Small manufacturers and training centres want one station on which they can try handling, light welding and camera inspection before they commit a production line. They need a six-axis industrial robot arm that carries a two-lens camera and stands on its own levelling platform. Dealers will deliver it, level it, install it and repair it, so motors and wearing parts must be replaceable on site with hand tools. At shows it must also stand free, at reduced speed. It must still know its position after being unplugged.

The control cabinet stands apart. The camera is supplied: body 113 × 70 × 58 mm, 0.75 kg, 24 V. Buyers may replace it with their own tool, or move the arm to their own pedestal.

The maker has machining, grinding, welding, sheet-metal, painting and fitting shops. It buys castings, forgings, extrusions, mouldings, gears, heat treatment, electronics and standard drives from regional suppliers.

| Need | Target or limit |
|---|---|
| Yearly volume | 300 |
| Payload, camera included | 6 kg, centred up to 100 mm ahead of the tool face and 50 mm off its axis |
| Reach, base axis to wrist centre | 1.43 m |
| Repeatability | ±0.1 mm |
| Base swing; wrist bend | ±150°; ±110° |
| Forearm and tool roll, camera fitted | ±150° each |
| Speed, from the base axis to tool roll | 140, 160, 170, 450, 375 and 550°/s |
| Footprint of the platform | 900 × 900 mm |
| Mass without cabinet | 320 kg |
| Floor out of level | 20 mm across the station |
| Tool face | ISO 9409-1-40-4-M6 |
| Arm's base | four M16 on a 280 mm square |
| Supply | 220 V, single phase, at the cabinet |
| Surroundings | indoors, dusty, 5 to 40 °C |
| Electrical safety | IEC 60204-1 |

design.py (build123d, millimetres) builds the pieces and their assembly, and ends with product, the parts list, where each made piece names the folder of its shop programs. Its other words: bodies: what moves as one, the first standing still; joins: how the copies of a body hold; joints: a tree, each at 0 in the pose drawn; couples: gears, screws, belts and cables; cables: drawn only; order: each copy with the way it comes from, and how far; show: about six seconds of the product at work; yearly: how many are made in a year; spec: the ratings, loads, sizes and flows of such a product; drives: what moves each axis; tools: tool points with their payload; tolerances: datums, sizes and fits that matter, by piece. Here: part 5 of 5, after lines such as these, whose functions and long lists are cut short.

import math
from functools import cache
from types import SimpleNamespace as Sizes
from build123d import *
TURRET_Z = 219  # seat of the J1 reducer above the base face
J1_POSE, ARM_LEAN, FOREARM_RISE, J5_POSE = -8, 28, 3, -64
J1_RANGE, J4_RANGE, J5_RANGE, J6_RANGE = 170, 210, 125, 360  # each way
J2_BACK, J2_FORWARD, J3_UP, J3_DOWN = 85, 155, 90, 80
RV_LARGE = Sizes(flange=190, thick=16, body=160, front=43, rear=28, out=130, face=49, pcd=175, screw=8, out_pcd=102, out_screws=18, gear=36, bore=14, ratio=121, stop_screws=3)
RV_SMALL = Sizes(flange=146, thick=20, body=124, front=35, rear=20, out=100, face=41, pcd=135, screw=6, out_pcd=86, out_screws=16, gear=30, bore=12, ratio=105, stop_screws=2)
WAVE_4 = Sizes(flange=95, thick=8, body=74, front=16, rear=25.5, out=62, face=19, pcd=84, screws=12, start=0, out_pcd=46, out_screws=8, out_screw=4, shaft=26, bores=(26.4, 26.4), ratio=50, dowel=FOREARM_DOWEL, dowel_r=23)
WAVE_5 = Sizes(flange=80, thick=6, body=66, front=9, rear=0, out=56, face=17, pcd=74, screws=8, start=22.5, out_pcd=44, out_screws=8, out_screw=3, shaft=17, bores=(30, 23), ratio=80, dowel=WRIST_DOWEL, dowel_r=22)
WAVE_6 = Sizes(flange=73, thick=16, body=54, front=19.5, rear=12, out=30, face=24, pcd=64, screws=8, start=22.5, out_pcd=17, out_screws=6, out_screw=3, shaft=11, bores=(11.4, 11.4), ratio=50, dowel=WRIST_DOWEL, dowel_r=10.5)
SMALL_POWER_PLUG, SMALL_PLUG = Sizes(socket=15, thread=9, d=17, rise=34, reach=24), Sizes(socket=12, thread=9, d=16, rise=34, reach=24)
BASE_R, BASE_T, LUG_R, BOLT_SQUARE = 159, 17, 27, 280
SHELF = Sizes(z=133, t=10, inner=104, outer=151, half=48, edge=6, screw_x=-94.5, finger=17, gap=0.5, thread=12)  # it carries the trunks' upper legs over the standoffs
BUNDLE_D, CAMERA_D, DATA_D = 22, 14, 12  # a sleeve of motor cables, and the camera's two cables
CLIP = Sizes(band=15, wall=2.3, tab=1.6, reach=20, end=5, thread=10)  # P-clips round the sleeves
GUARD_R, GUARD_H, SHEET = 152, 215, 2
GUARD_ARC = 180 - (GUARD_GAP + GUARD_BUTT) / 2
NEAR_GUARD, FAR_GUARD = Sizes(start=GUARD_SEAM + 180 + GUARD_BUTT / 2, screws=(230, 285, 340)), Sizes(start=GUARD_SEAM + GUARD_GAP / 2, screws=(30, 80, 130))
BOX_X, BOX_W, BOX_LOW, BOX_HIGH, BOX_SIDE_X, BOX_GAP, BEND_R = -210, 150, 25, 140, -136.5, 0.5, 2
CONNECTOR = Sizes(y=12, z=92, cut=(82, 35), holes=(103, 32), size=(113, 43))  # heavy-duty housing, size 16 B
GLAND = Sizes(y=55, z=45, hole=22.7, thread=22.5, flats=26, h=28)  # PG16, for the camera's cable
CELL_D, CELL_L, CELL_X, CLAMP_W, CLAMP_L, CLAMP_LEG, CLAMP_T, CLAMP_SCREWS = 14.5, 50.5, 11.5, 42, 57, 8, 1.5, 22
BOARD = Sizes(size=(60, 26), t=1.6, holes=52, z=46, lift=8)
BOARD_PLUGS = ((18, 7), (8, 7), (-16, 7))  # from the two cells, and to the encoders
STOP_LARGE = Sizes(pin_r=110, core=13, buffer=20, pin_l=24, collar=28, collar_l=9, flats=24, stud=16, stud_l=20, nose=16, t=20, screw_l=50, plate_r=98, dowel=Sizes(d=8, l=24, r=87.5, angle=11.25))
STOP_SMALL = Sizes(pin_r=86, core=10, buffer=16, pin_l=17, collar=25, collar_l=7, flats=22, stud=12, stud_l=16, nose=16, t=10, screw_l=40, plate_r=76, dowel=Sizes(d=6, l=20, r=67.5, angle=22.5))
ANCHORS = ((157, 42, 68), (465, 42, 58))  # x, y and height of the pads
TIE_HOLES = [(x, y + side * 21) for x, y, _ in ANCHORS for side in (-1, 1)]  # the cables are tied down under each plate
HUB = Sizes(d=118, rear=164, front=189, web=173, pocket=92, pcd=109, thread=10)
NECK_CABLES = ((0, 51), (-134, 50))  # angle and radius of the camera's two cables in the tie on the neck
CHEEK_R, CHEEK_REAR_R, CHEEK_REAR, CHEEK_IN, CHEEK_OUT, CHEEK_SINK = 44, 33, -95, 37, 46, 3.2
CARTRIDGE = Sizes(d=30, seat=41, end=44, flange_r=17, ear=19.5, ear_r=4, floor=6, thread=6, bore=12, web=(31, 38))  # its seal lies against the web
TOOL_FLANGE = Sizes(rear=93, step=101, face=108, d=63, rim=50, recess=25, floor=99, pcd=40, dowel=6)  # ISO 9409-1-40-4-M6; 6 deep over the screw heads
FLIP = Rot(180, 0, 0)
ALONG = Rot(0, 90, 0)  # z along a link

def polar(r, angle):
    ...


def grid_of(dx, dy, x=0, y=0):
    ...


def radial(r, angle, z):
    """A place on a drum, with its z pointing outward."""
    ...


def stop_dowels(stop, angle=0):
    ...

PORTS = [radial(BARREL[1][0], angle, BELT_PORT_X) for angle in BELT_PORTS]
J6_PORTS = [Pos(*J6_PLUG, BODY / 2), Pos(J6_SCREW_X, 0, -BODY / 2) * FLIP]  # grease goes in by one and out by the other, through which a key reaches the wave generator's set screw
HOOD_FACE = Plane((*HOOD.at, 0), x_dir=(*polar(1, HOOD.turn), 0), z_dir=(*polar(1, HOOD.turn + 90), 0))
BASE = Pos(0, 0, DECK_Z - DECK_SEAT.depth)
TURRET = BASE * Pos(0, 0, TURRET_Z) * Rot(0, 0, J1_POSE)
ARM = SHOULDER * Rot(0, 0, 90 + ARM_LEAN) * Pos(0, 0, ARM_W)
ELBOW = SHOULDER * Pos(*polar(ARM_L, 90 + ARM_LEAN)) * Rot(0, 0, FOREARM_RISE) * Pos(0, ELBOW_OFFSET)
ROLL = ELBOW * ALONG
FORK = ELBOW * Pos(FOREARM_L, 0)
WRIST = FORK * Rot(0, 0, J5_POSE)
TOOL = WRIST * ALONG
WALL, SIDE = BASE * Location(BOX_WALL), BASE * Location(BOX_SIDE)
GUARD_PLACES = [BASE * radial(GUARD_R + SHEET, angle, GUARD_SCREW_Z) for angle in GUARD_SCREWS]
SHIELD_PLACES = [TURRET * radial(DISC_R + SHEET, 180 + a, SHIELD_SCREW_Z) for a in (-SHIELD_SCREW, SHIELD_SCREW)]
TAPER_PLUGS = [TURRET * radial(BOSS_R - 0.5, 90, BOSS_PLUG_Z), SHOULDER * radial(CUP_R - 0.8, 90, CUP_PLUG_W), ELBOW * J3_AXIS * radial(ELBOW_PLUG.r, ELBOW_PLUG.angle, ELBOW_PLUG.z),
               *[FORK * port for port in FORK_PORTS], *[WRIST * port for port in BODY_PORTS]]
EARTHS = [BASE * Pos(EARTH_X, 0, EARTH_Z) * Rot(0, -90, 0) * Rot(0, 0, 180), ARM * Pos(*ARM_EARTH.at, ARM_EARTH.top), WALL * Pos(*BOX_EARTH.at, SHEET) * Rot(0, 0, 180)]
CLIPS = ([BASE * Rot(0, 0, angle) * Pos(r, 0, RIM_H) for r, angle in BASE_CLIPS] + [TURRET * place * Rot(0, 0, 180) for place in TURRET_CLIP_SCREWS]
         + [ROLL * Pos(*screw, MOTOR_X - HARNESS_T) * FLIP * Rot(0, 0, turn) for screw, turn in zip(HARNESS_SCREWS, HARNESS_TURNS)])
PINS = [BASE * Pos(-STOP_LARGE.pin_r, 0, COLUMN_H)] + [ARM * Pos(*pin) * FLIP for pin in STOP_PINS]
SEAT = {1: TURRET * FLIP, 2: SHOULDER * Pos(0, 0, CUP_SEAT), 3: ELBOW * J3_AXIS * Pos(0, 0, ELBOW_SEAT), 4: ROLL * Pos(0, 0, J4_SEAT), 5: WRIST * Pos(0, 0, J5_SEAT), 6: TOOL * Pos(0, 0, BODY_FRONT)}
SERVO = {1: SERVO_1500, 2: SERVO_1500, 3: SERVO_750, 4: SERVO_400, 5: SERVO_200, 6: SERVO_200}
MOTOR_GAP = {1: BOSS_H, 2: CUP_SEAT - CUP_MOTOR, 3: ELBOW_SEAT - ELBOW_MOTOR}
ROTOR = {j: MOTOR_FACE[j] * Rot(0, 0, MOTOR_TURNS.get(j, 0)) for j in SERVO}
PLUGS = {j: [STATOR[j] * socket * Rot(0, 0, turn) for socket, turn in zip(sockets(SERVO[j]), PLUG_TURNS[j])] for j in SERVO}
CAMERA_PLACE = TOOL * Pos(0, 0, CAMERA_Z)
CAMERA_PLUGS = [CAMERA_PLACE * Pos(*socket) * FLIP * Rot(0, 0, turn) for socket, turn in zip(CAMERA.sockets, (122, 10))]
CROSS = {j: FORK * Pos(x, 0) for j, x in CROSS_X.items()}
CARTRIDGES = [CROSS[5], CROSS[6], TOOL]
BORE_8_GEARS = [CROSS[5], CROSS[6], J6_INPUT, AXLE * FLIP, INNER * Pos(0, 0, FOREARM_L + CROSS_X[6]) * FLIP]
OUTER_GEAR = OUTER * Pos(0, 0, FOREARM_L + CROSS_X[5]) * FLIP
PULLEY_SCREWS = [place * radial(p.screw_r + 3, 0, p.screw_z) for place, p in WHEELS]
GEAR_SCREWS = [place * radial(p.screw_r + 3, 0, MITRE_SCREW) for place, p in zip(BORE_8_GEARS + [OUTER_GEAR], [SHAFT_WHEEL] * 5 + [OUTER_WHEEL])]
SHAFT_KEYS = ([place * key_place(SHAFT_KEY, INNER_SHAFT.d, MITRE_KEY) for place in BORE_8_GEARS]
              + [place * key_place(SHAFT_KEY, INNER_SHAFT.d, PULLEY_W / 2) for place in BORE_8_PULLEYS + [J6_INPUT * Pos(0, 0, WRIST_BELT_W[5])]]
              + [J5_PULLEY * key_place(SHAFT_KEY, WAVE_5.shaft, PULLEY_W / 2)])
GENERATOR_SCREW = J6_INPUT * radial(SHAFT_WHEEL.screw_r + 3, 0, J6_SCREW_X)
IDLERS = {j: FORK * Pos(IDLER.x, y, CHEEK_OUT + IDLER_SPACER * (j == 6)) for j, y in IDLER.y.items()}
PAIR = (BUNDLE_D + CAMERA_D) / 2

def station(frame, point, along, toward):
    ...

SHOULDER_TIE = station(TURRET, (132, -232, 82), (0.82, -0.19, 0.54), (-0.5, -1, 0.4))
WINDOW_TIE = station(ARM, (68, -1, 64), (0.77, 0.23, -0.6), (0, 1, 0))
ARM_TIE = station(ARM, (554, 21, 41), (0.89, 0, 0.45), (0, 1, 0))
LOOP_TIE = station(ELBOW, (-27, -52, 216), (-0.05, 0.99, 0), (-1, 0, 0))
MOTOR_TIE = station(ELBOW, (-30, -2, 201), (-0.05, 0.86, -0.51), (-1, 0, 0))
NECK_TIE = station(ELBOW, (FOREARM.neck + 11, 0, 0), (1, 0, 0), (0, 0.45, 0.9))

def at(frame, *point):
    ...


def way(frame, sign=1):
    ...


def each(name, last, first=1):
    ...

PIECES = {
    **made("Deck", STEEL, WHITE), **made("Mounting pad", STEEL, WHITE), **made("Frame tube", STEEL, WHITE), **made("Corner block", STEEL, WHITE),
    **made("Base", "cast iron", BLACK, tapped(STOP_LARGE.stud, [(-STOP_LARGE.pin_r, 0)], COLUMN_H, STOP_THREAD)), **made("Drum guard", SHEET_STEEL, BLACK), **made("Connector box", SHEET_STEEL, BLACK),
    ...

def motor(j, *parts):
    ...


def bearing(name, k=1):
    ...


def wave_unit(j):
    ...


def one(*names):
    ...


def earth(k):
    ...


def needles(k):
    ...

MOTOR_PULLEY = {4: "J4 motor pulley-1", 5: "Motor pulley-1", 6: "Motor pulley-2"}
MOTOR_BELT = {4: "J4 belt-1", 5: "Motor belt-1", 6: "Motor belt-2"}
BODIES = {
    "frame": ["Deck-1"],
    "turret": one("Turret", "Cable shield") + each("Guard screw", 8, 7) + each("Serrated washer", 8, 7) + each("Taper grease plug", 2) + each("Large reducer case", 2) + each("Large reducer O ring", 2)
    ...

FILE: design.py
# The two mitre gear rooms and the J5 and J6 reducers are half filled with semi-fluid lithium gear grease, NLGI 00, and J1 to J3 get the reducer maker's grease;
# the J4 unit comes greased and sealed, and the needle bearings are packed for life. Cartridges, the wrist's reducer cases and its cover sit on liquid gasket.
# Lip seals keep the grease from the belts and the forearm. Warming by 40 K raises the air over it by under 0.2 bar, which they hold, so the rooms have no vent.
# An anvil in the wrist body's far bore backs the wrist axle's bearings while they go on, so that no force passes through their balls.
SEATED = [  # bearing, copy, shaft, housing
    ("688", 8, "Inner shaft-1", "Motor plate-1"), ("MF128", 1, "Inner shaft-1", "Outer shaft-1"),
    ("688", 1, "Short cross shaft-1", "Bearing cartridge-1"), ("688", 2, "Short cross shaft-1", "Bearing cartridge-1"),
    ("688", 3, "Long cross shaft-1", "Bearing cartridge-2"), ("688", 4, "Long cross shaft-1", "Bearing cartridge-2"),
    ("688", 5, "Short cross shaft-2", "Bearing cartridge-3"), ("688", 6, "Short cross shaft-2", "Bearing cartridge-3"), ("6705", 1, "J5 wave generator-1", "Wrist body-1"),
    ("688", 7, "Wrist axle-1", "Wrist body-1"), ("6804", 1, "Input tube-1", "Elbow housing-1"),
    ("6902", 1, "Outer shaft-1", "Forearm hub-1"), ("6002", 1, "Outer shaft-1", "Wrist fork-1"), ("6803", 1, "J5 wave generator-1", "Wrist fork-1"), ("MR128", 1, "Wrist axle-1", "J5 wave generator-1"),
]
PRESSED = {  # a piece, and where its copies sit
    "Deck dowel": ["Deck-1"], "Diamond pin": ["Deck-1"], "Output dowel": each("Large reducer output", 2) + one("J3 reducer output"), "Plate dowel": ["Elbow housing-1"] * 2,
    "Forearm dowel": one("J4 reducer output", "Forearm hub", "Wrist fork"), "Wrist dowel": one("J5 reducer output", "J6 reducer output"), "Flange dowel": ["Tool flange-1"],
    "Connector nut": ["Connector box-1"] * 4, "Panel nut": ["Connector box-1"] * 4, "Board standoff": ["Connector box-1"] * 2, "Clamp nut": ["Battery clamp-1"] * 2,
    "Cable bush": ["Turret-1"] * 2, "Port plug": ["Elbow housing-1"] * 2, "Stop buffer": each("Stop pin", 2), "Elbow stop buffer": ["Elbow stop pin-1"],
    "Needle bearing cup": ["Outer shaft-1"] * 3, "J4 seal": ["Elbow housing-1"], "J5 seal": ["Wrist body-1"], "Axle cap": ["Wrist body-1"], "Bearing 6800 inner": each("Idler eccentric", 2),
    "Shaft seal": each("Bearing cartridge", 3) + ["J5 wave generator-1"], "J5 input seal": ["Wrist fork-1"], "Outer shaft seal": ["Wrist fork-1"], "Inner shaft seal": ["Outer shaft-1"],
    "Stop dowel": ["Large reducer case-1"] * 2 + ["Large reducer case-2"] * 4, "Elbow stop dowel": ["J3 reducer case-1"] * 4, "Earth stud": ["Connector box-1"],
}
JOINS = [
    *[[copy, "Deck-1", "weld"] for copy in each("Corner block", 4) + each("Frame tube", 6) + ["Mounting pad-1"]],  # MIG; the outer seams are ground flush
    *[[f"Frame tube-{tube}", f"Corner block-{block}", "weld"] for tube, blocks in {1: (3, 4), 2: (4, 1), 3: (1, 2), 4: (2, 3)}.items() for block in blocks],
    *[[f"Frame tube-{cross}", f"Frame tube-{side}", "weld"] for cross in (5, 6) for side in (2, 4)],
    *[[f"Foot socket-{k}", f"Corner block-{k}", "weld"] for k in range(1, 5)],
    *[[ring, seat_, "glue" if "cartridge" in seat_ else "press"] for name, k, *seats in SEATED for ring, seat_ in zip(bearing(name, k), seats)],
    *[[f"{name}-{k}", seat_, "press"] for name, seats in PRESSED.items() for k, seat_ in enumerate(seats, 1)],
    *[[f"Foot sole-{k}", f"Foot pad-{k}", "glue"] for k in range(1, 5)],  # bonded by the foot's maker
    *[[pad, "Battery clamp-1", "glue"] for pad in each("Cell pad", 2)],
    ["Guard liner-1", "Drum guard-1", "glue"], ["Guard liner-2", "Far drum guard-1", "glue"], ["Boss liner-1", "Base-1", "glue"],
    ["Wear sleeve-1", "Wrist fork-1", "glue"],
    ["Forearm tie-1", "Forearm tube-1", "tie"],
]


def hinge(name, on, moves, frame, span=None):
    return {"name": name, "type": "hinge", "on": on, "moves": moves, "at": at(frame, 0, 0, 0), "axis": way(frame), **({"range": span} if span else {})}


J3_POSE = FOREARM_RISE - ARM_LEAN
# The ranges are the bare arm's. On this platform the controller's safe zone keeps the upper arm off the deck (it would meet it at 131 degrees forward over a corner, 147 straight ahead)
# and elbow, forearm and wrist off platform, floor and turret; with the camera's cables fitted, J4 and J6 are limited to half a turn each way. These limits aren't listed
JOINTS = [  # J2, J3 and J5 count upward and backward
    hinge("J1", "frame", "turret", TURRET, [-J1_RANGE - J1_POSE, J1_RANGE - J1_POSE]),
    hinge("J2", "turret", "upper arm", SEAT[2], [-J2_FORWARD - ARM_LEAN, J2_BACK - ARM_LEAN]),
    hinge("J3", "upper arm", "elbow", SEAT[3], [-J3_DOWN - J3_POSE, J3_UP - J3_POSE]),
    hinge("J4", "elbow", "forearm", SEAT[4], [-J4_RANGE, J4_RANGE]),
    hinge("J5", "forearm", "wrist", SEAT[5], [-J5_RANGE - J5_POSE, J5_RANGE - J5_POSE]),
    hinge("J6", "wrist", "flange", SEAT[6], [-J6_RANGE, J6_RANGE]),
    *[hinge(f"rotor {j}", "turret" if j < 3 else "elbow", f"rotor {j}", ROTOR[j]) for j in SERVO],
    *[hinge(name, on, name, frame) for name, on, frame in (
        ("J4 input", "elbow", SEAT[4]), ("outer shaft", "forearm", ROLL * Pos(0, 0, HUB.web)), ("inner shaft", "forearm", ROLL * Pos(0, 0, HUB.web)),
        ("J5 cross shaft", "forearm", CROSS[5] * Pos(0, 0, CARTRIDGE.seat)), ("J6 cross shaft", "forearm", CROSS[6] * Pos(0, 0, CARTRIDGE.seat)),
        ("J5 input", "forearm", FORK * Pos(0, 0, CHEEK_IN)), ("wrist axle", "wrist", WRIST), ("J6 input", "wrist", TOOL * Pos(0, 0, CARTRIDGE.seat)))],
    *[hinge(f"J{j} idler", "forearm", f"J{j} idler", place) for j, place in IDLERS.items()],
]


def couple(follows, drive, follower, driver, **how):
    return {"follows": follows, "drive": drive, "between": [follower, driver], **how}


# Turning J4 also turns the J5 and J6 motors, and turning J5 the J6 motor, one turn for one; the couples leave that out
COUPLES = [
    couple("rotor 1", "J1", "J1 input gear-1", "Large reducer output-1", ratio=RV_LARGE.ratio, unit=True),
    couple("rotor 2", "J2", "J2 input gear-1", "Large reducer output-2", ratio=RV_LARGE.ratio, unit=True),
    couple("rotor 3", "J3", "J3 input gear-1", "J3 reducer output-1", ratio=-RV_SMALL.ratio, unit=True),
    couple("J4 input", "J4", "J4 wave generator-1", "J4 reducer output-1", ratio=-WAVE_4.ratio, unit=True),
    couple("rotor 4", "J4 input", MOTOR_PULLEY[4], "J4 pulley-1", belt=MOTOR_BELT[4]),
    couple("J5 input", "J5", "J5 wave generator-1", "J5 reducer case-1", ratio=-WAVE_5.ratio, unit=True),
    couple("J5 cross shaft", "J5 input", "Cross shaft pulley-1", "J5 pulley-1", belt="J5 belt-1"),
    couple("J5 idler", "J5 input", "Bearing 6800 outer-1", "J5 pulley-1", belt="J5 belt-1", crossed=True),
    couple("outer shaft", "J5 cross shaft", "Outer mitre gear-1", "Mitre gear-1", ratio=1),
    couple("rotor 5", "outer shaft", MOTOR_PULLEY[5], "Outer shaft pulley-1", belt=MOTOR_BELT[5]),
    couple("J6 input", "J6", "J6 wave generator-1", "J6 reducer output-1", ratio=-WAVE_6.ratio, unit=True),
    couple("wrist axle", "J6 input", "Mitre gear-4", "Mitre gear-3", ratio=1),
    couple("J6 cross shaft", "wrist axle", "Cross shaft pulley-2", "Shaft pulley-1", belt="J6 belt-1"),
    couple("J6 idler", "wrist axle", "Bearing 6800 outer-2", "Shaft pulley-1", belt="J6 belt-1", crossed=True),
    couple("inner shaft", "J6 cross shaft", "Mitre gear-5", "Mitre gear-2", ratio=1),
    couple("rotor 6", "inner shaft", MOTOR_PULLEY[6], "Shaft pulley-2", belt=MOTOR_BELT[6]),
]
# Peak torques, and the brakes after a power failure, need the feet bolted down on site with two M8 anchors each: J1 then shears a foot with 0.5 kN, and J2 lifts one
# with under 1 kN. Standing free on its rubber soles, the platform holds 1,100 N m in yaw and has 480 N m in hand against tipping; it is then run at a third of its speeds.
RATINGS = {1: (412, 1029, 140), 2: (412, 1029, 160), 3: (167, 412, 170), 4: (25, 56, 450), 5: (16, 37, 375), 6: (7, 23, 550)}  # the reducers' N m, and degrees a second
DRIVES = [{"joint": f"J{j}", "by": motor(j, "stator", "rotor"), "rated": rated, "peak": peak, "speed": speed, "brake": True, **({"with": f"J{j - 1}"} if j > 4 else {})} for j, (rated, peak, speed) in RATINGS.items()]


# ---------------------------------------------------------------- order of assembly
def put(what, frame=None, travel=0):
    """From along the frame's z; a negative travel comes from the other side."""
    step = {"put": [what] if isinstance(what, str) else what}
    return step | ({"from": way(frame, math.copysign(1, travel)), "travel": abs(travel)} if frame else {})


def group(name, frame, travel, *steps):
    return [{"group": name, "steps": [s for step in steps for s in (step if isinstance(step, list) else [step])]}, put("@" + name, frame, travel)]


def sidelong(name, frame, travel, aside):
    """Brought in from the side, then along the frame's z."""
    moves = [[[round(v, 4) for v in (frame * Pos(*step)).position - frame.position] for step in ((0, 0, travel), side)] for side in aside]
    return [{"put": [f"{name}-{k}"], "path": path} for k, path in enumerate(moves, 1)]


def looped(copy, how="wound"):
    """A belt is hooked over its flanged pulley while it is slack, and slid on the plain one."""
    return {"put": [copy], "in_place": how}


def key_in(k):
    return put(f"Shaft key-{k}", SHAFT_KEYS[k - 1] * ALONG, 8)


def gear_on(k, travel=15):
    place = (BORE_8_GEARS + [OUTER_GEAR])[k - 1]
    gear = [key_in(k), put(f"Mitre gear-{k}", place, -travel)] if k < 6 else [put("Outer mitre gear-1", place, -travel)]
    return gear + [put(f"Gear set screw-{k}", GEAR_SCREWS[k - 1], 10)]


def pulley_on(copy, k, frame, travel):
    return [put(copy, frame, travel), put(f"Pulley set screw-{k}", PULLEY_SCREWS[k - 1], 14)]


def earth_on(k):
    return [put(copy, EARTHS[k - 1], 15) for copy in earth(k)]


def clips_on(*copies_):
    return [put(f"{name}-{k}", CLIPS[k - 1], 15) for k in copies_ for name in ("Cable clip", "Clip screw")]


def sheet_screws(places, first=1):
    return [put(f"{name}-{k}", place, 12) for k, place in enumerate(places, first) for name in ("Serrated washer", "Guard screw")]


def guard_on(k, copy, half):
    outward = BASE * radial(GUARD_R, half.start + GUARD_ARC / 2, 0)
    return group(f"guard {k}", outward, 170, put(copy), put(f"Guard liner-{k}", outward, -30))


def stop_in(name, k, place):
    return group(f"{name} {k}".lower(), place, 25, put(f"{name} pin-{k}"), put(f"{name} buffer-{k}", place, 25))


def cycloidal_joint(j, unit, ring, dowels, stops, screws_, motor_ring, motor_screws_, gear_screw):
    return [
        *group(f"J{j} reducer", SEAT[j], 40 + MOTOR_GAP[j], put(unit), put(ring, SEAT[j], -80), put([f"Output O ring-{j}", f"Output dowel-{j}", *dowels], SEAT[j], 15)),
        put(stops, SEAT[j], 40), put(screws_, SEAT[j], 55),
        *group(f"J{j} motor", SEAT[j], -90, put(motor(j) + motor(j, "rotor")), put(f"Motor key-{j}", ROTOR[j] * ALONG, 10), put(motor_ring, SEAT[j], 60)),
        put(motor_screws_, SEAT[j], -200), put(gear_screw, SEAT[j], 100),
    ]


def cartridge_in(k, shaft_):
    """Each bearing is pushed on by its tight ring."""
    place = CARTRIDGES[k - 1]
    return [
        *group(f"cartridge {k}", place, 70, put(f"Bearing cartridge-{k}"), put(f"Shaft seal-{k}", place, -20), group(f"cross shaft {k}", place, 40, put(shaft_), put(bearing("688", 2 * k), place, -35)),
               put(bearing("688", 2 * k - 1), place, -20), put(f"Gear shim-{k}", place, -15), gear_on(k), *[key_in(10)] * (k == 3)),
        put(each("Cartridge screw", 2 * k, 2 * k - 1), place, 40),
    ]


def idler_on(j):
    k = j - 4
    return [*group(f"J{j} idler", FORK, 25, put(f"Idler eccentric-{k}"), put(bearing("6800", k), FORK, -10)), put(f"J{j} idler screw-1", FORK, 25)]


def wrist_motor_on(j, first, last):
    return [
        *group(f"J{j} motor", ROLL, -45, put(motor(j) + motor(j, "rotor")), put(f"Pulley key-{j - 3}", ROTOR[j] * ALONG, 10), pulley_on(MOTOR_PULLEY[j], j + 4, ROLL, 30)),
        put(each("Small motor washer", last, first), ROLL, -130), put(each("Small motor screw", last, first), ROLL, -20),
    ]


def plugs_on(name, places, first=1):
    return [put(f"{name}-{k}", place, 20) for k, place in enumerate(places, first)]

def motor_plugs_on(power, encoder, *joints):
    return [step for k, name in enumerate((power, encoder)) for step in plugs_on(name, [PLUGS[j][k] for j in joints])]


ORDER = [
    *group("platform", None, 0, put("Deck-1"), put(each("Corner block", 4) + ["Mounting pad-1"], BASE, -80), *[put([f"Frame tube-{k}" for k in pair], BASE, -80) for pair in ((1, 3), (2, 4), (5, 6))], put(each("Foot socket", 4), BASE, -20),
           *[group(f"foot {k}", BASE, -60, put([f"Foot {part}-{k}" for part in ("stud", "pad", "sole")]), put(f"Foot nut-{k}", BASE, 80)) for k in range(1, 5)], put(one("Deck dowel", "Diamond pin"), BASE, 20)),
    *group("base", BASE, 30, put("Base-1"), stop_in("Stop", 1, PINS[0]), earth_on(1), clips_on(1, 2), put(each("Box standoff", 4), WALL, -50),
           put("Cable shelf-1", BASE, 80), put(each("Shelf screw", 2), BASE, 60), put("Boss liner-1", WALL, -20),
           group("turret", BASE, 80, put("Turret-1"),
                 cycloidal_joint(1, one("Large reducer case", "Large reducer output", "J1 input gear"), "Large reducer O ring-1", each("Stop dowel", 2), ["Stop plate-1"], each("Large case screw", 13) + each("Stop plate screw", 3),
                                 "Large motor O ring-1", each("Large motor screw", 4), "Large gear screw-1"),
                 cycloidal_joint(2, ["Large reducer case-2", "Large reducer output-2", "J2 input gear-1"], "Large reducer O ring-2", each("Stop dowel", 6, 3), each("Stop plate", 3, 2), each("Large case screw", 23, 14) + each("Stop plate screw", 9, 4),
                                 "Large motor O ring-2", each("Large motor screw", 8, 5), "Large gear screw-2"),
                 clips_on(3, 4), put("Cable shield-1", TURRET * ALONG, -60), sheet_screws(SHIELD_PLACES, 7),
                 plugs_on("Taper grease plug", TAPER_PLUGS[:2]), put(each("Cable bush", 2), TURRET, -25), motor_plugs_on("Large plug", "Large encoder plug", 1, 2)),
           put(each("J1 output screw", 18) + ["Grease plug-1"], BASE, -190),
           guard_on(1, "Drum guard-1", NEAR_GUARD), guard_on(2, "Far drum guard-1", FAR_GUARD), sheet_screws(GUARD_PLACES),
           group("box", WALL, -100, put("Connector box-1"), put(each("Connector nut", 4), WALL, 80), put(each("Panel nut", 4), SIDE, -10), put("Connector-1", WALL, -20), put(each("Connector screw", 4), WALL, -12), put("Cable gland-1", WALL, -12), put("Gland nut-1", WALL, 12),
                 put(each("Board standoff", 2), WALL, -15), put("Battery board-1", WALL, 80), put(each("Board screw", 2), WALL, 80), put("Earth stud-1", WALL, -15), earth_on(3),
                 group("battery", SIDE, 25, put("Battery panel-1"), put(each("Backup cell", 2) + each("Clamp spacer", 2), SIDE, -20),
                       group("clamp", SIDE, -20, put("Battery clamp-1"), put(each("Clamp nut", 2), SIDE, -10), put(each("Cell pad", 2), SIDE, 10)), put(each("Clamp screw", 2), SIDE, 30)),
                 put(each("Serrated washer", 12, 9), SIDE, 10), put(each("Panel screw", 4), SIDE, 10)),
           put(each("Box screw", 4), WALL, -15)),
    *sidelong("Base washer", BASE, 20, grid_of(BOLT_SQUARE, BOLT_SQUARE)), *sidelong("Base bolt", BASE, 60, grid_of(BOLT_SQUARE, BOLT_SQUARE)),
    *group("upper arm", ARM, 40, put("Upper arm-1"), stop_in("Stop", 2, PINS[1]), stop_in("Elbow stop", 1, PINS[2]), earth_on(2), put(each("Anchor plate", 2), ARM, 10), put(each("Anchor screw", 4), ARM, 15)),
    put(one("Shoulder ring", "Elbow ring"), ARM, 60), put(each("J2 output screw", 18) + ["Grease plug-2"], ARM, 80),
    *group("forearm", ARM, -40, put("Elbow housing-1"),
           cycloidal_joint(3, one("J3 reducer case", "J3 reducer output", "J3 input gear"), "J3 reducer O ring-1", each("Elbow stop dowel", 4), each("Elbow stop plate", 2), each("J3 case screw", 12) + each("Elbow stop screw", 4),
                           "J3 motor O ring-1", each("J3 motor screw", 4), "J3 gear screw-1"),
           group("J4 reducer", ROLL, 170, put(wave_unit(4)), put("Forearm dowel-1", ROLL, 10), put("Input tube-1", ROLL, -10), put(each("Input tube screw", 6), ROLL, -12)),
           put(each("J4 case screw", 12), ROLL, 35), put(bearing("6804"), ROLL, -45), put("J4 seal-1", ROLL, 15),
           group("hub", ROLL, 20, put("Forearm hub-1"), put(bearing("6902") + ["Forearm dowel-2"], ROLL, 25)), put(each("Hub screw", 8), ROLL, 40),
           put("Forearm tube-1", ROLL, 10), put(each("Forearm screw", 8), ROLL, 20),
           group("fork", ROLL, 500, put("Wrist fork-1"), put("Forearm dowel-3", ROLL, -10), put(bearing("6803") + ["Wear sleeve-1"], FORK, -20),
                 group("shafts", ROLL, -100, put("Outer shaft-1"), put(needles(2), ROLL, -75), put(needles(1), ROLL, -25), put(needles(3), ROLL, 75), put("Inner shaft seal-1", ROLL, 65), put(bearing("6002"), ROLL, 50), gear_on(6, 45), put(bearing("MF128"), ROLL, 10),
                       group("inner shaft", ROLL, 580, put("Inner shaft-1"), put("Gear shim-5", ROLL, 15), gear_on(5))),
                 put("Circlip-1", ROLL, -530), put("Outer shaft seal-1", ROLL, -500), cartridge_in(1, "Short cross shaft-1"), cartridge_in(2, "Long cross shaft-1"), plugs_on("Taper grease plug", TAPER_PLUGS[3:5], 4)),
           put(each("Fork screw", 7), ROLL, 25),
           group("wrist body", FORK, -40, put("Wrist body-1"), put(bearing("688", 7), FORK, 65),
                 group("axle", FORK, 65, put("Wrist axle-1"), put("Shaft circlip-1", FORK, -20), gear_on(4, -20), put("Gear shim-4", FORK, -10)), cartridge_in(3, "Short cross shaft-2"),
                 put(bearing("6705"), FORK, 50), group("J5 reducer", FORK, 50, put(wave_unit(5)), put("Shaft seal-4", FORK, -10)), put(each("J5 case screw", 8) + ["Wrist dowel-1"], FORK, 25), put("J5 seal-1", FORK, 35),
                 put(wave_unit(6), TOOL, 30), put(each("J6 case screw", 8) + ["Wrist dowel-2"], TOOL, 30), put("Generator set screw-1", GENERATOR_SCREW, 35),
                 plugs_on("Taper grease plug", TAPER_PLUGS[5:], 6), plugs_on("J6 grease plug", [WRIST * port for port in J6_PORTS])),
           put(each("J5 output screw", 8), FORK, 15), put("J5 input seal-1", FORK, 25), put(bearing("MR128"), FORK, 15), put("Axle cap-1", FORK, -10), [key_in(k) for k in (6, 7, 8, 11)],
           pulley_on("Cross shaft pulley-1", 1, FORK, 12), pulley_on("J5 pulley-1", 5, FORK, 20), looped("J5 belt-1"), idler_on(5),
           pulley_on("Cross shaft pulley-2", 2, FORK, 12), pulley_on("Shaft pulley-1", 3, FORK, 12), looped("J6 belt-1"), put("Idler spacer-1", FORK, 25), idler_on(6),
           put("Wrist cover-1", FORK, 25), put(each("Cover screw", 4) + ["Cover plug-1"], FORK, 30),
           pulley_on("J4 pulley-1", 7, ROLL, -40), pulley_on("Outer shaft pulley-1", 6, ROLL, -25), key_in(9), pulley_on("Shaft pulley-2", 4, ROLL, -20),
           *[looped(belt) for belt in MOTOR_BELT.values()],
           put(each("Plate dowel", 2), ROLL, -12), group("motor plate", ROLL, -60, put("Motor plate-1"), put(bearing("688", 8), ROLL, 10)), put(each("Plate screw", 4), ROLL, -25),
           put("Harness bracket-1", ROLL, -10), put(each("Bracket screw", 2), ROLL, -30),
           wrist_motor_on(4, 1, 4), wrist_motor_on(5, 5, 7), wrist_motor_on(6, 8, 10), plugs_on("Port plug", [ROLL * port for port in PORTS]), plugs_on("Taper grease plug", TAPER_PLUGS[2:3], 3),
           motor_plugs_on("Small power plug", "Small plug", 3, 4, 5, 6), clips_on(5, 6)),
    put(each("J3 output screw", 16) + ["Grease plug-3"], ARM, 60),
    put("Tool flange-1", TOOL, 10), put(each("Flange screw", 6) + ["Flange dowel-1"], TOOL, 20), put("Camera adapter-1", TOOL, 10), put(each("Adapter screw", 4), TOOL, 20),
    put("Camera post-1", TOOL, 10), put("Camera bracket-1", TOOL, 10), put(each("Post screw", 2), TOOL, 70),
    *group("camera", TOOL, 70, put(one("Camera body", "Camera back", "Camera front")), plugs_on("Camera data plug", CAMERA_PLUGS[1:]), plugs_on("Camera supply plug", CAMERA_PLUGS[:1])), put(each("Camera screw", 2), TOOL, -14),
    put("Camera hood-1", TOOL * Location(HOOD_FACE), 40), put(each("Hood screw", 2), TOOL * Location(HOOD_FACE), 10), looped("Forearm tie-1", "tied"),
]


# ---------------------------------------------------------------- cables
def via(body, frame, *points):
    return [(body, (frame * Pos(*point)).position, None) for point in points]


def round_base(body, frame, *places):
    """Places (radius, angle, z) in the room between the column and the guard."""
    return via(body, frame, *[(*polar(r, angle), z) for r, angle, z in places])


def tied(body, tie, apart=0):
    return [(body, (tie * Pos(apart, 0)).position, tie.z_axis.direction)]


def clipped(body, k, sign=1):
    return [(body, (CLIPS[k] * Pos(-CLIP.reach, 0, BUNDLE_D / 2 + CLIP.wall)).position, sign * CLIPS[k].y_axis.direction)]


def on_neck(k):
    angle, apart = NECK_CABLES[k]
    return tied("forearm", NECK_TIE * Rot(0, 0, angle), apart)


def plugged(body, place, plug=SMALL_PLUG):
    return [(body, (place * Pos(plug.reach, 0, plug.rise)).position, -place.x_axis.direction)]


def cable(d, *legs, finish="#202022 fabric"):
    """Where no direction is given, it follows the arc through a point and its neighbours."""
    stops, through = [stop for leg in legs for stop in leg], []
    for k, (body, point, direction) in enumerate(stops):
        before, after = point - stops[max(k - 1, 0)][1], stops[min(k + 1, len(stops) - 1)][1] - point
        if direction is None:
            direction = before * after.length**2 + after * before.length**2 if before.length and after.length else before + after
        through.append([body, [round(v, 1) for v in point], [round(v, 3) for v in direction.normalized()]])
    return {"d": d, "finish": finish, "through": through}


def cable_tie(body, tie, pair=True):
    """Round the sleeve, and the camera cable where that runs beside it."""
    near = [(*polar(BUNDLE_D / 2 + 1.2, angle), 0) for angle in (80, 130, 180, 230, 280)]
    far = [(PAIR * pair + x, y, 0) for x, y in (polar((CAMERA_D if pair else BUNDLE_D) / 2 + 1.2, angle) for angle in (-50, 0, 50))]
    return cable(2.4, via(body, tie, *near, *far, near[0]), finish="white plastic")


def anchor_tie(x, y):
    """Through the arm's inner wall and round both cables."""
    half = TIE_HOLES[1][1] - y
    return cable(2.4, via("upper arm", ARM, *[(x, y + v, z) for v, z in ((0, -1.6), (6 - half, -2), (-half, 3.5), (-half - 1, 20), (-11, 33.5), (12, 29.5), (half, 20), (half, 3.5), (half - 6, -2), (0, -1.6))]), finish="black plastic")


LOOP = Sizes(inner=122, outer=138, low=29, high=SHELF.z + SHELF.t + BUNDLE_D / 2, bend=36)  # radii and heights of a trunk's two legs, and the angle at which its bend begins


def trunk(side, *start):
    """From the connector through a clip on the base to one on the turret. Between them it rolls along the guard as J1 turns.
    Its upper leg slides between the liners and over the shelf, so that it never spans more than 100 degrees, 240 mm.
    """
    half, r = (LOOP.high - LOOP.low) / 2, (LOOP.inner + LOOP.outer) / 2
    bend = [(r + (LOOP.outer - r) * up / half, side * (LOOP.bend - math.degrees(out / r)), LOOP.low + half + up) for out, up in (polar(half, angle) for angle in (-90, -45, 0, 45, 90))]
    return (
        tied("frame", WALL * Pos(start[0], CONNECTOR.z, 12)) + via("frame", BASE, *start[1:], (-127, side * 58.5, 66)) + clipped("frame", side < 0, -side)
        + round_base("frame", BASE, (LOOP.inner, side * 110, LOOP.low + 8), (LOOP.inner, side * 85, LOOP.low), (LOOP.inner, side * 55, LOOP.low), *bend[:3])
        + round_base("turret", BASE, *bend[3:], (LOOP.outer, side * 66, LOOP.high))
        + round_base("turret", TURRET, *[(LOOP.outer, side * angle, LOOP.high - TURRET_Z + up) for angle, up in ((95, 0), (117, 0), (139, 1.5), (161, 19))])
        + via("turret", TURRET, (-123, side * 25, 10), (-115, side * 33, 35))
        + clipped("turret", 2 + (side < 0), side)
    )


TURRET_FORK = station(TURRET, (-48, 112, 62), (0.75, 0.62, 0.2), (0, 0, 1))
TUNNEL = ((157, 33, 21), (200, 39, 19), (310, 46, 20), (420, 39, 19), (465, 33, 21), (525, 22, 30))
BOARD_TOP = WALL * Pos(0, BOARD.z, SHEET + BOARD.lift + BOARD.t + 4)
GLAND_PLACE = WALL * Pos(GLAND.y, GLAND.z) * FLIP
J4_FORK = station(ELBOW, (-46, 54, 125), (0, 0.42, -0.91), (1, 0, 0))
MOTOR_FORK = station(ELBOW, (-46, 58, 68), (0, 0, -1), (1, 0, 0))
TO_UPPER_ARM = (trunk(-1, -4, (-158, -24, 84)) + via("turret", TURRET, (-16, -152, 45), (24, -184, 49)) + tied("turret", SHOULDER_TIE)
                + via("upper arm", ARM, (-9, 14, 128)) + tied("upper arm", WINDOW_TIE) + via("upper arm", ARM, (89, 8, 48)))


def turret_lead(d, j, k, *points):
    return cable(d, tied("turret", TURRET_FORK), via("turret", TURRET, *points), plugged("turret", PLUGS[j][k], SERVO[j].plugs[k]))


def elbow_lead(d, fork, j, k, *points):
    return cable(d, tied("elbow", fork), via("elbow", ELBOW, *points), plugged("elbow", PLUGS[j][k], SERVO[j].plugs[k]))


def cell_lead(x, plug, *points):
    """Out over the low wall of the clamp."""
    return cable(3, via("frame", SIDE, (x, -CELL_L / 2, -CELL_D / 2), (x, -31, -8), (x, -36, -14), *points), via("frame", BOARD_TOP, BOARD_PLUGS[plug]), finish="red plastic")


# Supply, all from the cabinet through the base connector. Each motor has a screened power cable and a screened encoder cable of its own, rated for flexing;
# they lie side by side in two braided sleeves, and end in separate screened modules of the connector (8 and 18 power, 12 brake, 36 signal contacts).
#   220 V three-phase from six servo drives, with an earth core to each motor: J1, J2 9 A (27 A peak, 2.5 mm2); J3 4.4 A (13 A, 1 mm2);
#   J4 2.5 A (7.5 A, 0.75 mm2); J5, J6 1.6 A (5 A, 0.75 mm2). 24 V, 3 A for the six brakes, a pair in each power cable, from the drives' brake outputs.
#   5 V, 0.15 A and a data pair from each drive to its encoder; 3.6 V from the two cells through the battery board keeps their turns counted.
#   24 V, 0.4 A with the trigger, and a screened data line, to the camera; these leave the box by the gland, which grips them.
#   Earth, 4 mm2, from the connector to a stud in the box, to its own screw in the base, and along the sleeve to one in the upper arm;
#   serrated washers bond the battery panel, both halves of the guard and the shield.
#   Each supply has its breaker in the cabinet, and the cells their fuse on the board.
# The stop buttons, gate switch and enabling switch are at the cabinet: on either of their two channels the drives brake to rest, then lose their torque,
# and the brakes drop (stop category 1).
CABLES = [
    cable(BUNDLE_D, trunk(1, 28, (-156, 39, 81)), tied("turret", TURRET_FORK)),  # sleeve of J1 and J2
    turret_lead(10, 1, 0, (-12, 146, 80)),  # J1 power and brake
    turret_lead(6, 1, 1, (10, 138, 78), (58, 138, 118), (74, 142, 180), (64, 143, 218)),  # J1 encoder
    turret_lead(10, 2, 0, (20, 128, 84), (68, 114, 134), (82, 100, 205), (90, 80, 268), (112, 70, 308)),  # J2 power and brake
    turret_lead(6, 2, 1, (40, 146, 80), (96, 148, 140), (106, 142, 240), (120, 136, 290)),  # J2 encoder
    cable(BUNDLE_D, TO_UPPER_ARM, via("upper arm", ARM, (124, 25, 31), *TUNNEL), tied("upper arm", ARM_TIE), via("upper arm", ARM, (622, 26, 84)), tied("elbow", LOOP_TIE), tied("elbow", MOTOR_TIE),
          clipped("elbow", 4, -1), clipped("elbow", 5, -1), tied("elbow", MOTOR_FORK)),  # sleeve of J3 to J6; it crosses J2 and J3 in loops along their axes
    elbow_lead(8, MOTOR_FORK, 3, 0, (-54, 66, -5), (-72, 67, -50), (-88, 28, -113), (-83, -50, -96)),  # J3 power and brake
    elbow_lead(5, MOTOR_FORK, 3, 1, (-39, 64, 8), (-42, 59, -68), (-60, 20, -114), (-66, -47, -105)),  # J3 encoder
    elbow_lead(7, J4_FORK, 4, 0, (-72, 64, 79)),  # J4 power and brake
    elbow_lead(5, J4_FORK, 4, 1, (-75, 70, 97), (-113, 66, 90)),  # J4 encoder
    elbow_lead(7, MOTOR_FORK, 5, 0, (-54, 65, 21), (-76, 74, -12), (-125, 67, -55), (-117, 42, -80)),  # J5 power and brake
    elbow_lead(5, MOTOR_FORK, 5, 1, (-64, 77, 35), (-108, 90, 29), (-161, 80, -14), (-177, 41, -73)),  # J5 encoder
    elbow_lead(7, MOTOR_FORK, 6, 0, (-45, 65, 5), (-46, 64, -45), (-54, 35, -88)),  # J6 power and brake
    elbow_lead(5, MOTOR_FORK, 6, 1, (-51, 69, 13), (-87, 71, -38), (-126, 50, -94), (-126, 30, -94)),  # J6 encoder
    cable(CAMERA_D, tied("frame", GLAND_PLACE * Pos(0, 0, -9)), tied("frame", GLAND_PLACE * Pos(0, 0, GLAND.h)),
          via("frame", BASE, (-290, 110, 15), (-290, 220, 8), (-238, 270, 8), (-186, 220, 8), (-184, 170, 8), (-186, 60, 8), (-186, -40, 8.5)),  # this bight lies loose on the deck, and pays out as J1 turns
          via("frame", BASE, (-173, -152, 17), (-75, -214, 41), (-29, -227, 68), (42, -238, 147)),
          tied("turret", SHOULDER_TIE, PAIR), via("upper arm", ARM, (5, 20, 163), (39, 3, 149), (124, 50, 33), *[(x, y + PAIR + 2, z) for x, y, z in TUNNEL]), tied("upper arm", ARM_TIE, PAIR), via("upper arm", ARM, (632, 50, 84)),
          tied("elbow", LOOP_TIE, PAIR), tied("elbow", MOTOR_TIE, PAIR), via("elbow", ELBOW, (-68, 42, 150), (-56, 74, 108), (0, 66, 80), (101, 52, 75)), via("forearm", ELBOW, (270, 38, 118)), on_neck(0),
          via("forearm", ELBOW, (543, 20, 146), (630, -8, 261)), via("flange", ELBOW, (660, -88, 238), (650, -106, 195)), plugged("flange", CAMERA_PLUGS[0])),  # camera supply and trigger, with the data line as far as the motors
    cable(DATA_D, tied("elbow", MOTOR_TIE, PAIR), via("elbow", ELBOW, (-66, 51, 131), (-61, 73, 61), (-7, 68, -30), (71, 48, -92)), via("forearm", ELBOW, (260, 14, -120)), on_neck(1),
          via("forearm", ELBOW, (531, 60, -70), (566, 57, -92), (600, 41, -114)), via("wrist", ELBOW, (636, -34, -124), (641, -77, -106)), via("flange", ELBOW, (645, -123, -64)), plugged("flange", CAMERA_PLUGS[1])),  # camera data
    cable(4, via("flange", CAMERA_PLACE, (-37, -20, -12), (-41, -29, -29), (-46, -43, -46), (-50, -56, -48), (-48, -59, -33), (-42, -49, -16), (-39, -44, 0)), finish="grey plastic"),  # the camera's own lead, from its socket block into its back
    cable(5, via("frame", GLAND_PLACE, (0, 0, -9), (0, 0, -20)), via("frame", BASE, (-176, 52, 60), (-178, 50, 78), (-186, 46, 90), (BOX_X + 12, 45, CONNECTOR.z)), finish="grey plastic"),  # the camera's cores, on to the connector
    cell_lead(-CELL_X, 0, (-6, -34, -30)),  # first cell
    cell_lead(CELL_X, 1, (8, -36, -40)),  # second cell
    cable(3, via("frame", BOARD_TOP, BOARD_PLUGS[2]), via("frame", WALL, (-16, 58, 30), (-2, 70, 28), (12, CONNECTOR.z - 12, 12)), finish="red plastic"),  # board to the encoders' battery pair
    cable(4, via("frame", EARTHS[0], (13, 0, 2.4), (20, 0, 6.5), (25, 0, 20)), via("frame", BASE, (-168, 10, 98), (BOX_X + 12, CONNECTOR.y, CONNECTOR.z + 14)), finish="#9acd32 plastic"),  # earth of the base, 4 mm2
    cable(4, via("frame", EARTHS[2], (13, 0, 2.4), (21, 0, 5), (26, 3, 16), (17, 9, 28), (2, 15, 26)), via("frame", BASE, (BOX_X + 12, CONNECTOR.y - 6, CONNECTOR.z + 14)), finish="#9acd32 plastic"),  # earth of the box, 4 mm2
    cable(4, TO_UPPER_ARM, via("upper arm", ARM, (114, 20, 34), (127, 34, 26), (114, 44, 22)), via("upper arm", EARTHS[1], (14, 0, 2.4)), finish="#9acd32 plastic"),  # earth of the upper arm, inside the sleeve
    *[anchor_tie(x, y) for x, y, _ in ANCHORS],
    cable_tie("turret", SHOULDER_TIE), cable_tie("upper arm", WINDOW_TIE, pair=False), cable_tie("upper arm", ARM_TIE), cable_tie("elbow", LOOP_TIE), cable_tie("elbow", MOTOR_TIE),
]


def doweled(stop):
    """A stop plate's two dowel holes are reamed in one set-up, to the positions of those in the reducer's case."""
    holes = [at(Pos(*hole), 0, 0, stop.t / 2) for hole in stop_dowels(stop)]
    return {"general": "ISO 2768-mK", "datums": [[stop.plate_r, 0, 0], *holes], "features": [{"at": hole, "size": "H7", "position": 0.03, "ra": 0.8} for hole in holes]}


product = {
    "name": "Six-axis industrial robot arm with camera, on a levelling platform",
    "yearly": 300,
    "pieces": PIECES,
    "bodies": BODIES,
    "joins": JOINS,
    "joints": JOINTS,
    "couples": COUPLES,
    "drives": DRIVES,
    "tools": [{"on": "Tool flange-1", "at": at(TOOL, 0, 0, TOOL_FLANGE.face), "payload_kg": 6}],
    "cables": CABLES,
    "order": ORDER,
    "tolerances": {"Stop plate": doweled(STOP_LARGE), "Elbow stop plate": doweled(STOP_SMALL)},
    "show": [
        {"move": {"J2": -35, "J3": 15, "J5": -6}, "seconds": 1.3},
        {"move": {"J1": 45, "J2": -45, "J3": 20, "J4": 40, "J5": 5, "J6": 70}, "seconds": 1.4},
        {"move": {"J1": -45, "J2": -45, "J3": 20, "J4": -40, "J5": 5, "J6": -70}, "seconds": 1.8},
        {"move": {"J1": -20, "J2": -15, "J3": 10, "J4": 0, "J5": 125, "J6": 0}, "seconds": 1.3},
        {"move": {"J1": 0, "J2": 0, "J3": 0, "J5": 0}, "seconds": 1.2},
    ],
    "spec": {"grams": 275000, "volts": 220, "mates": [["Tool flange-1", f"PCD {TOOL_FLANGE.pcd}"], ["Base-1", f"holes {BOLT_SQUARE}"]]},
}
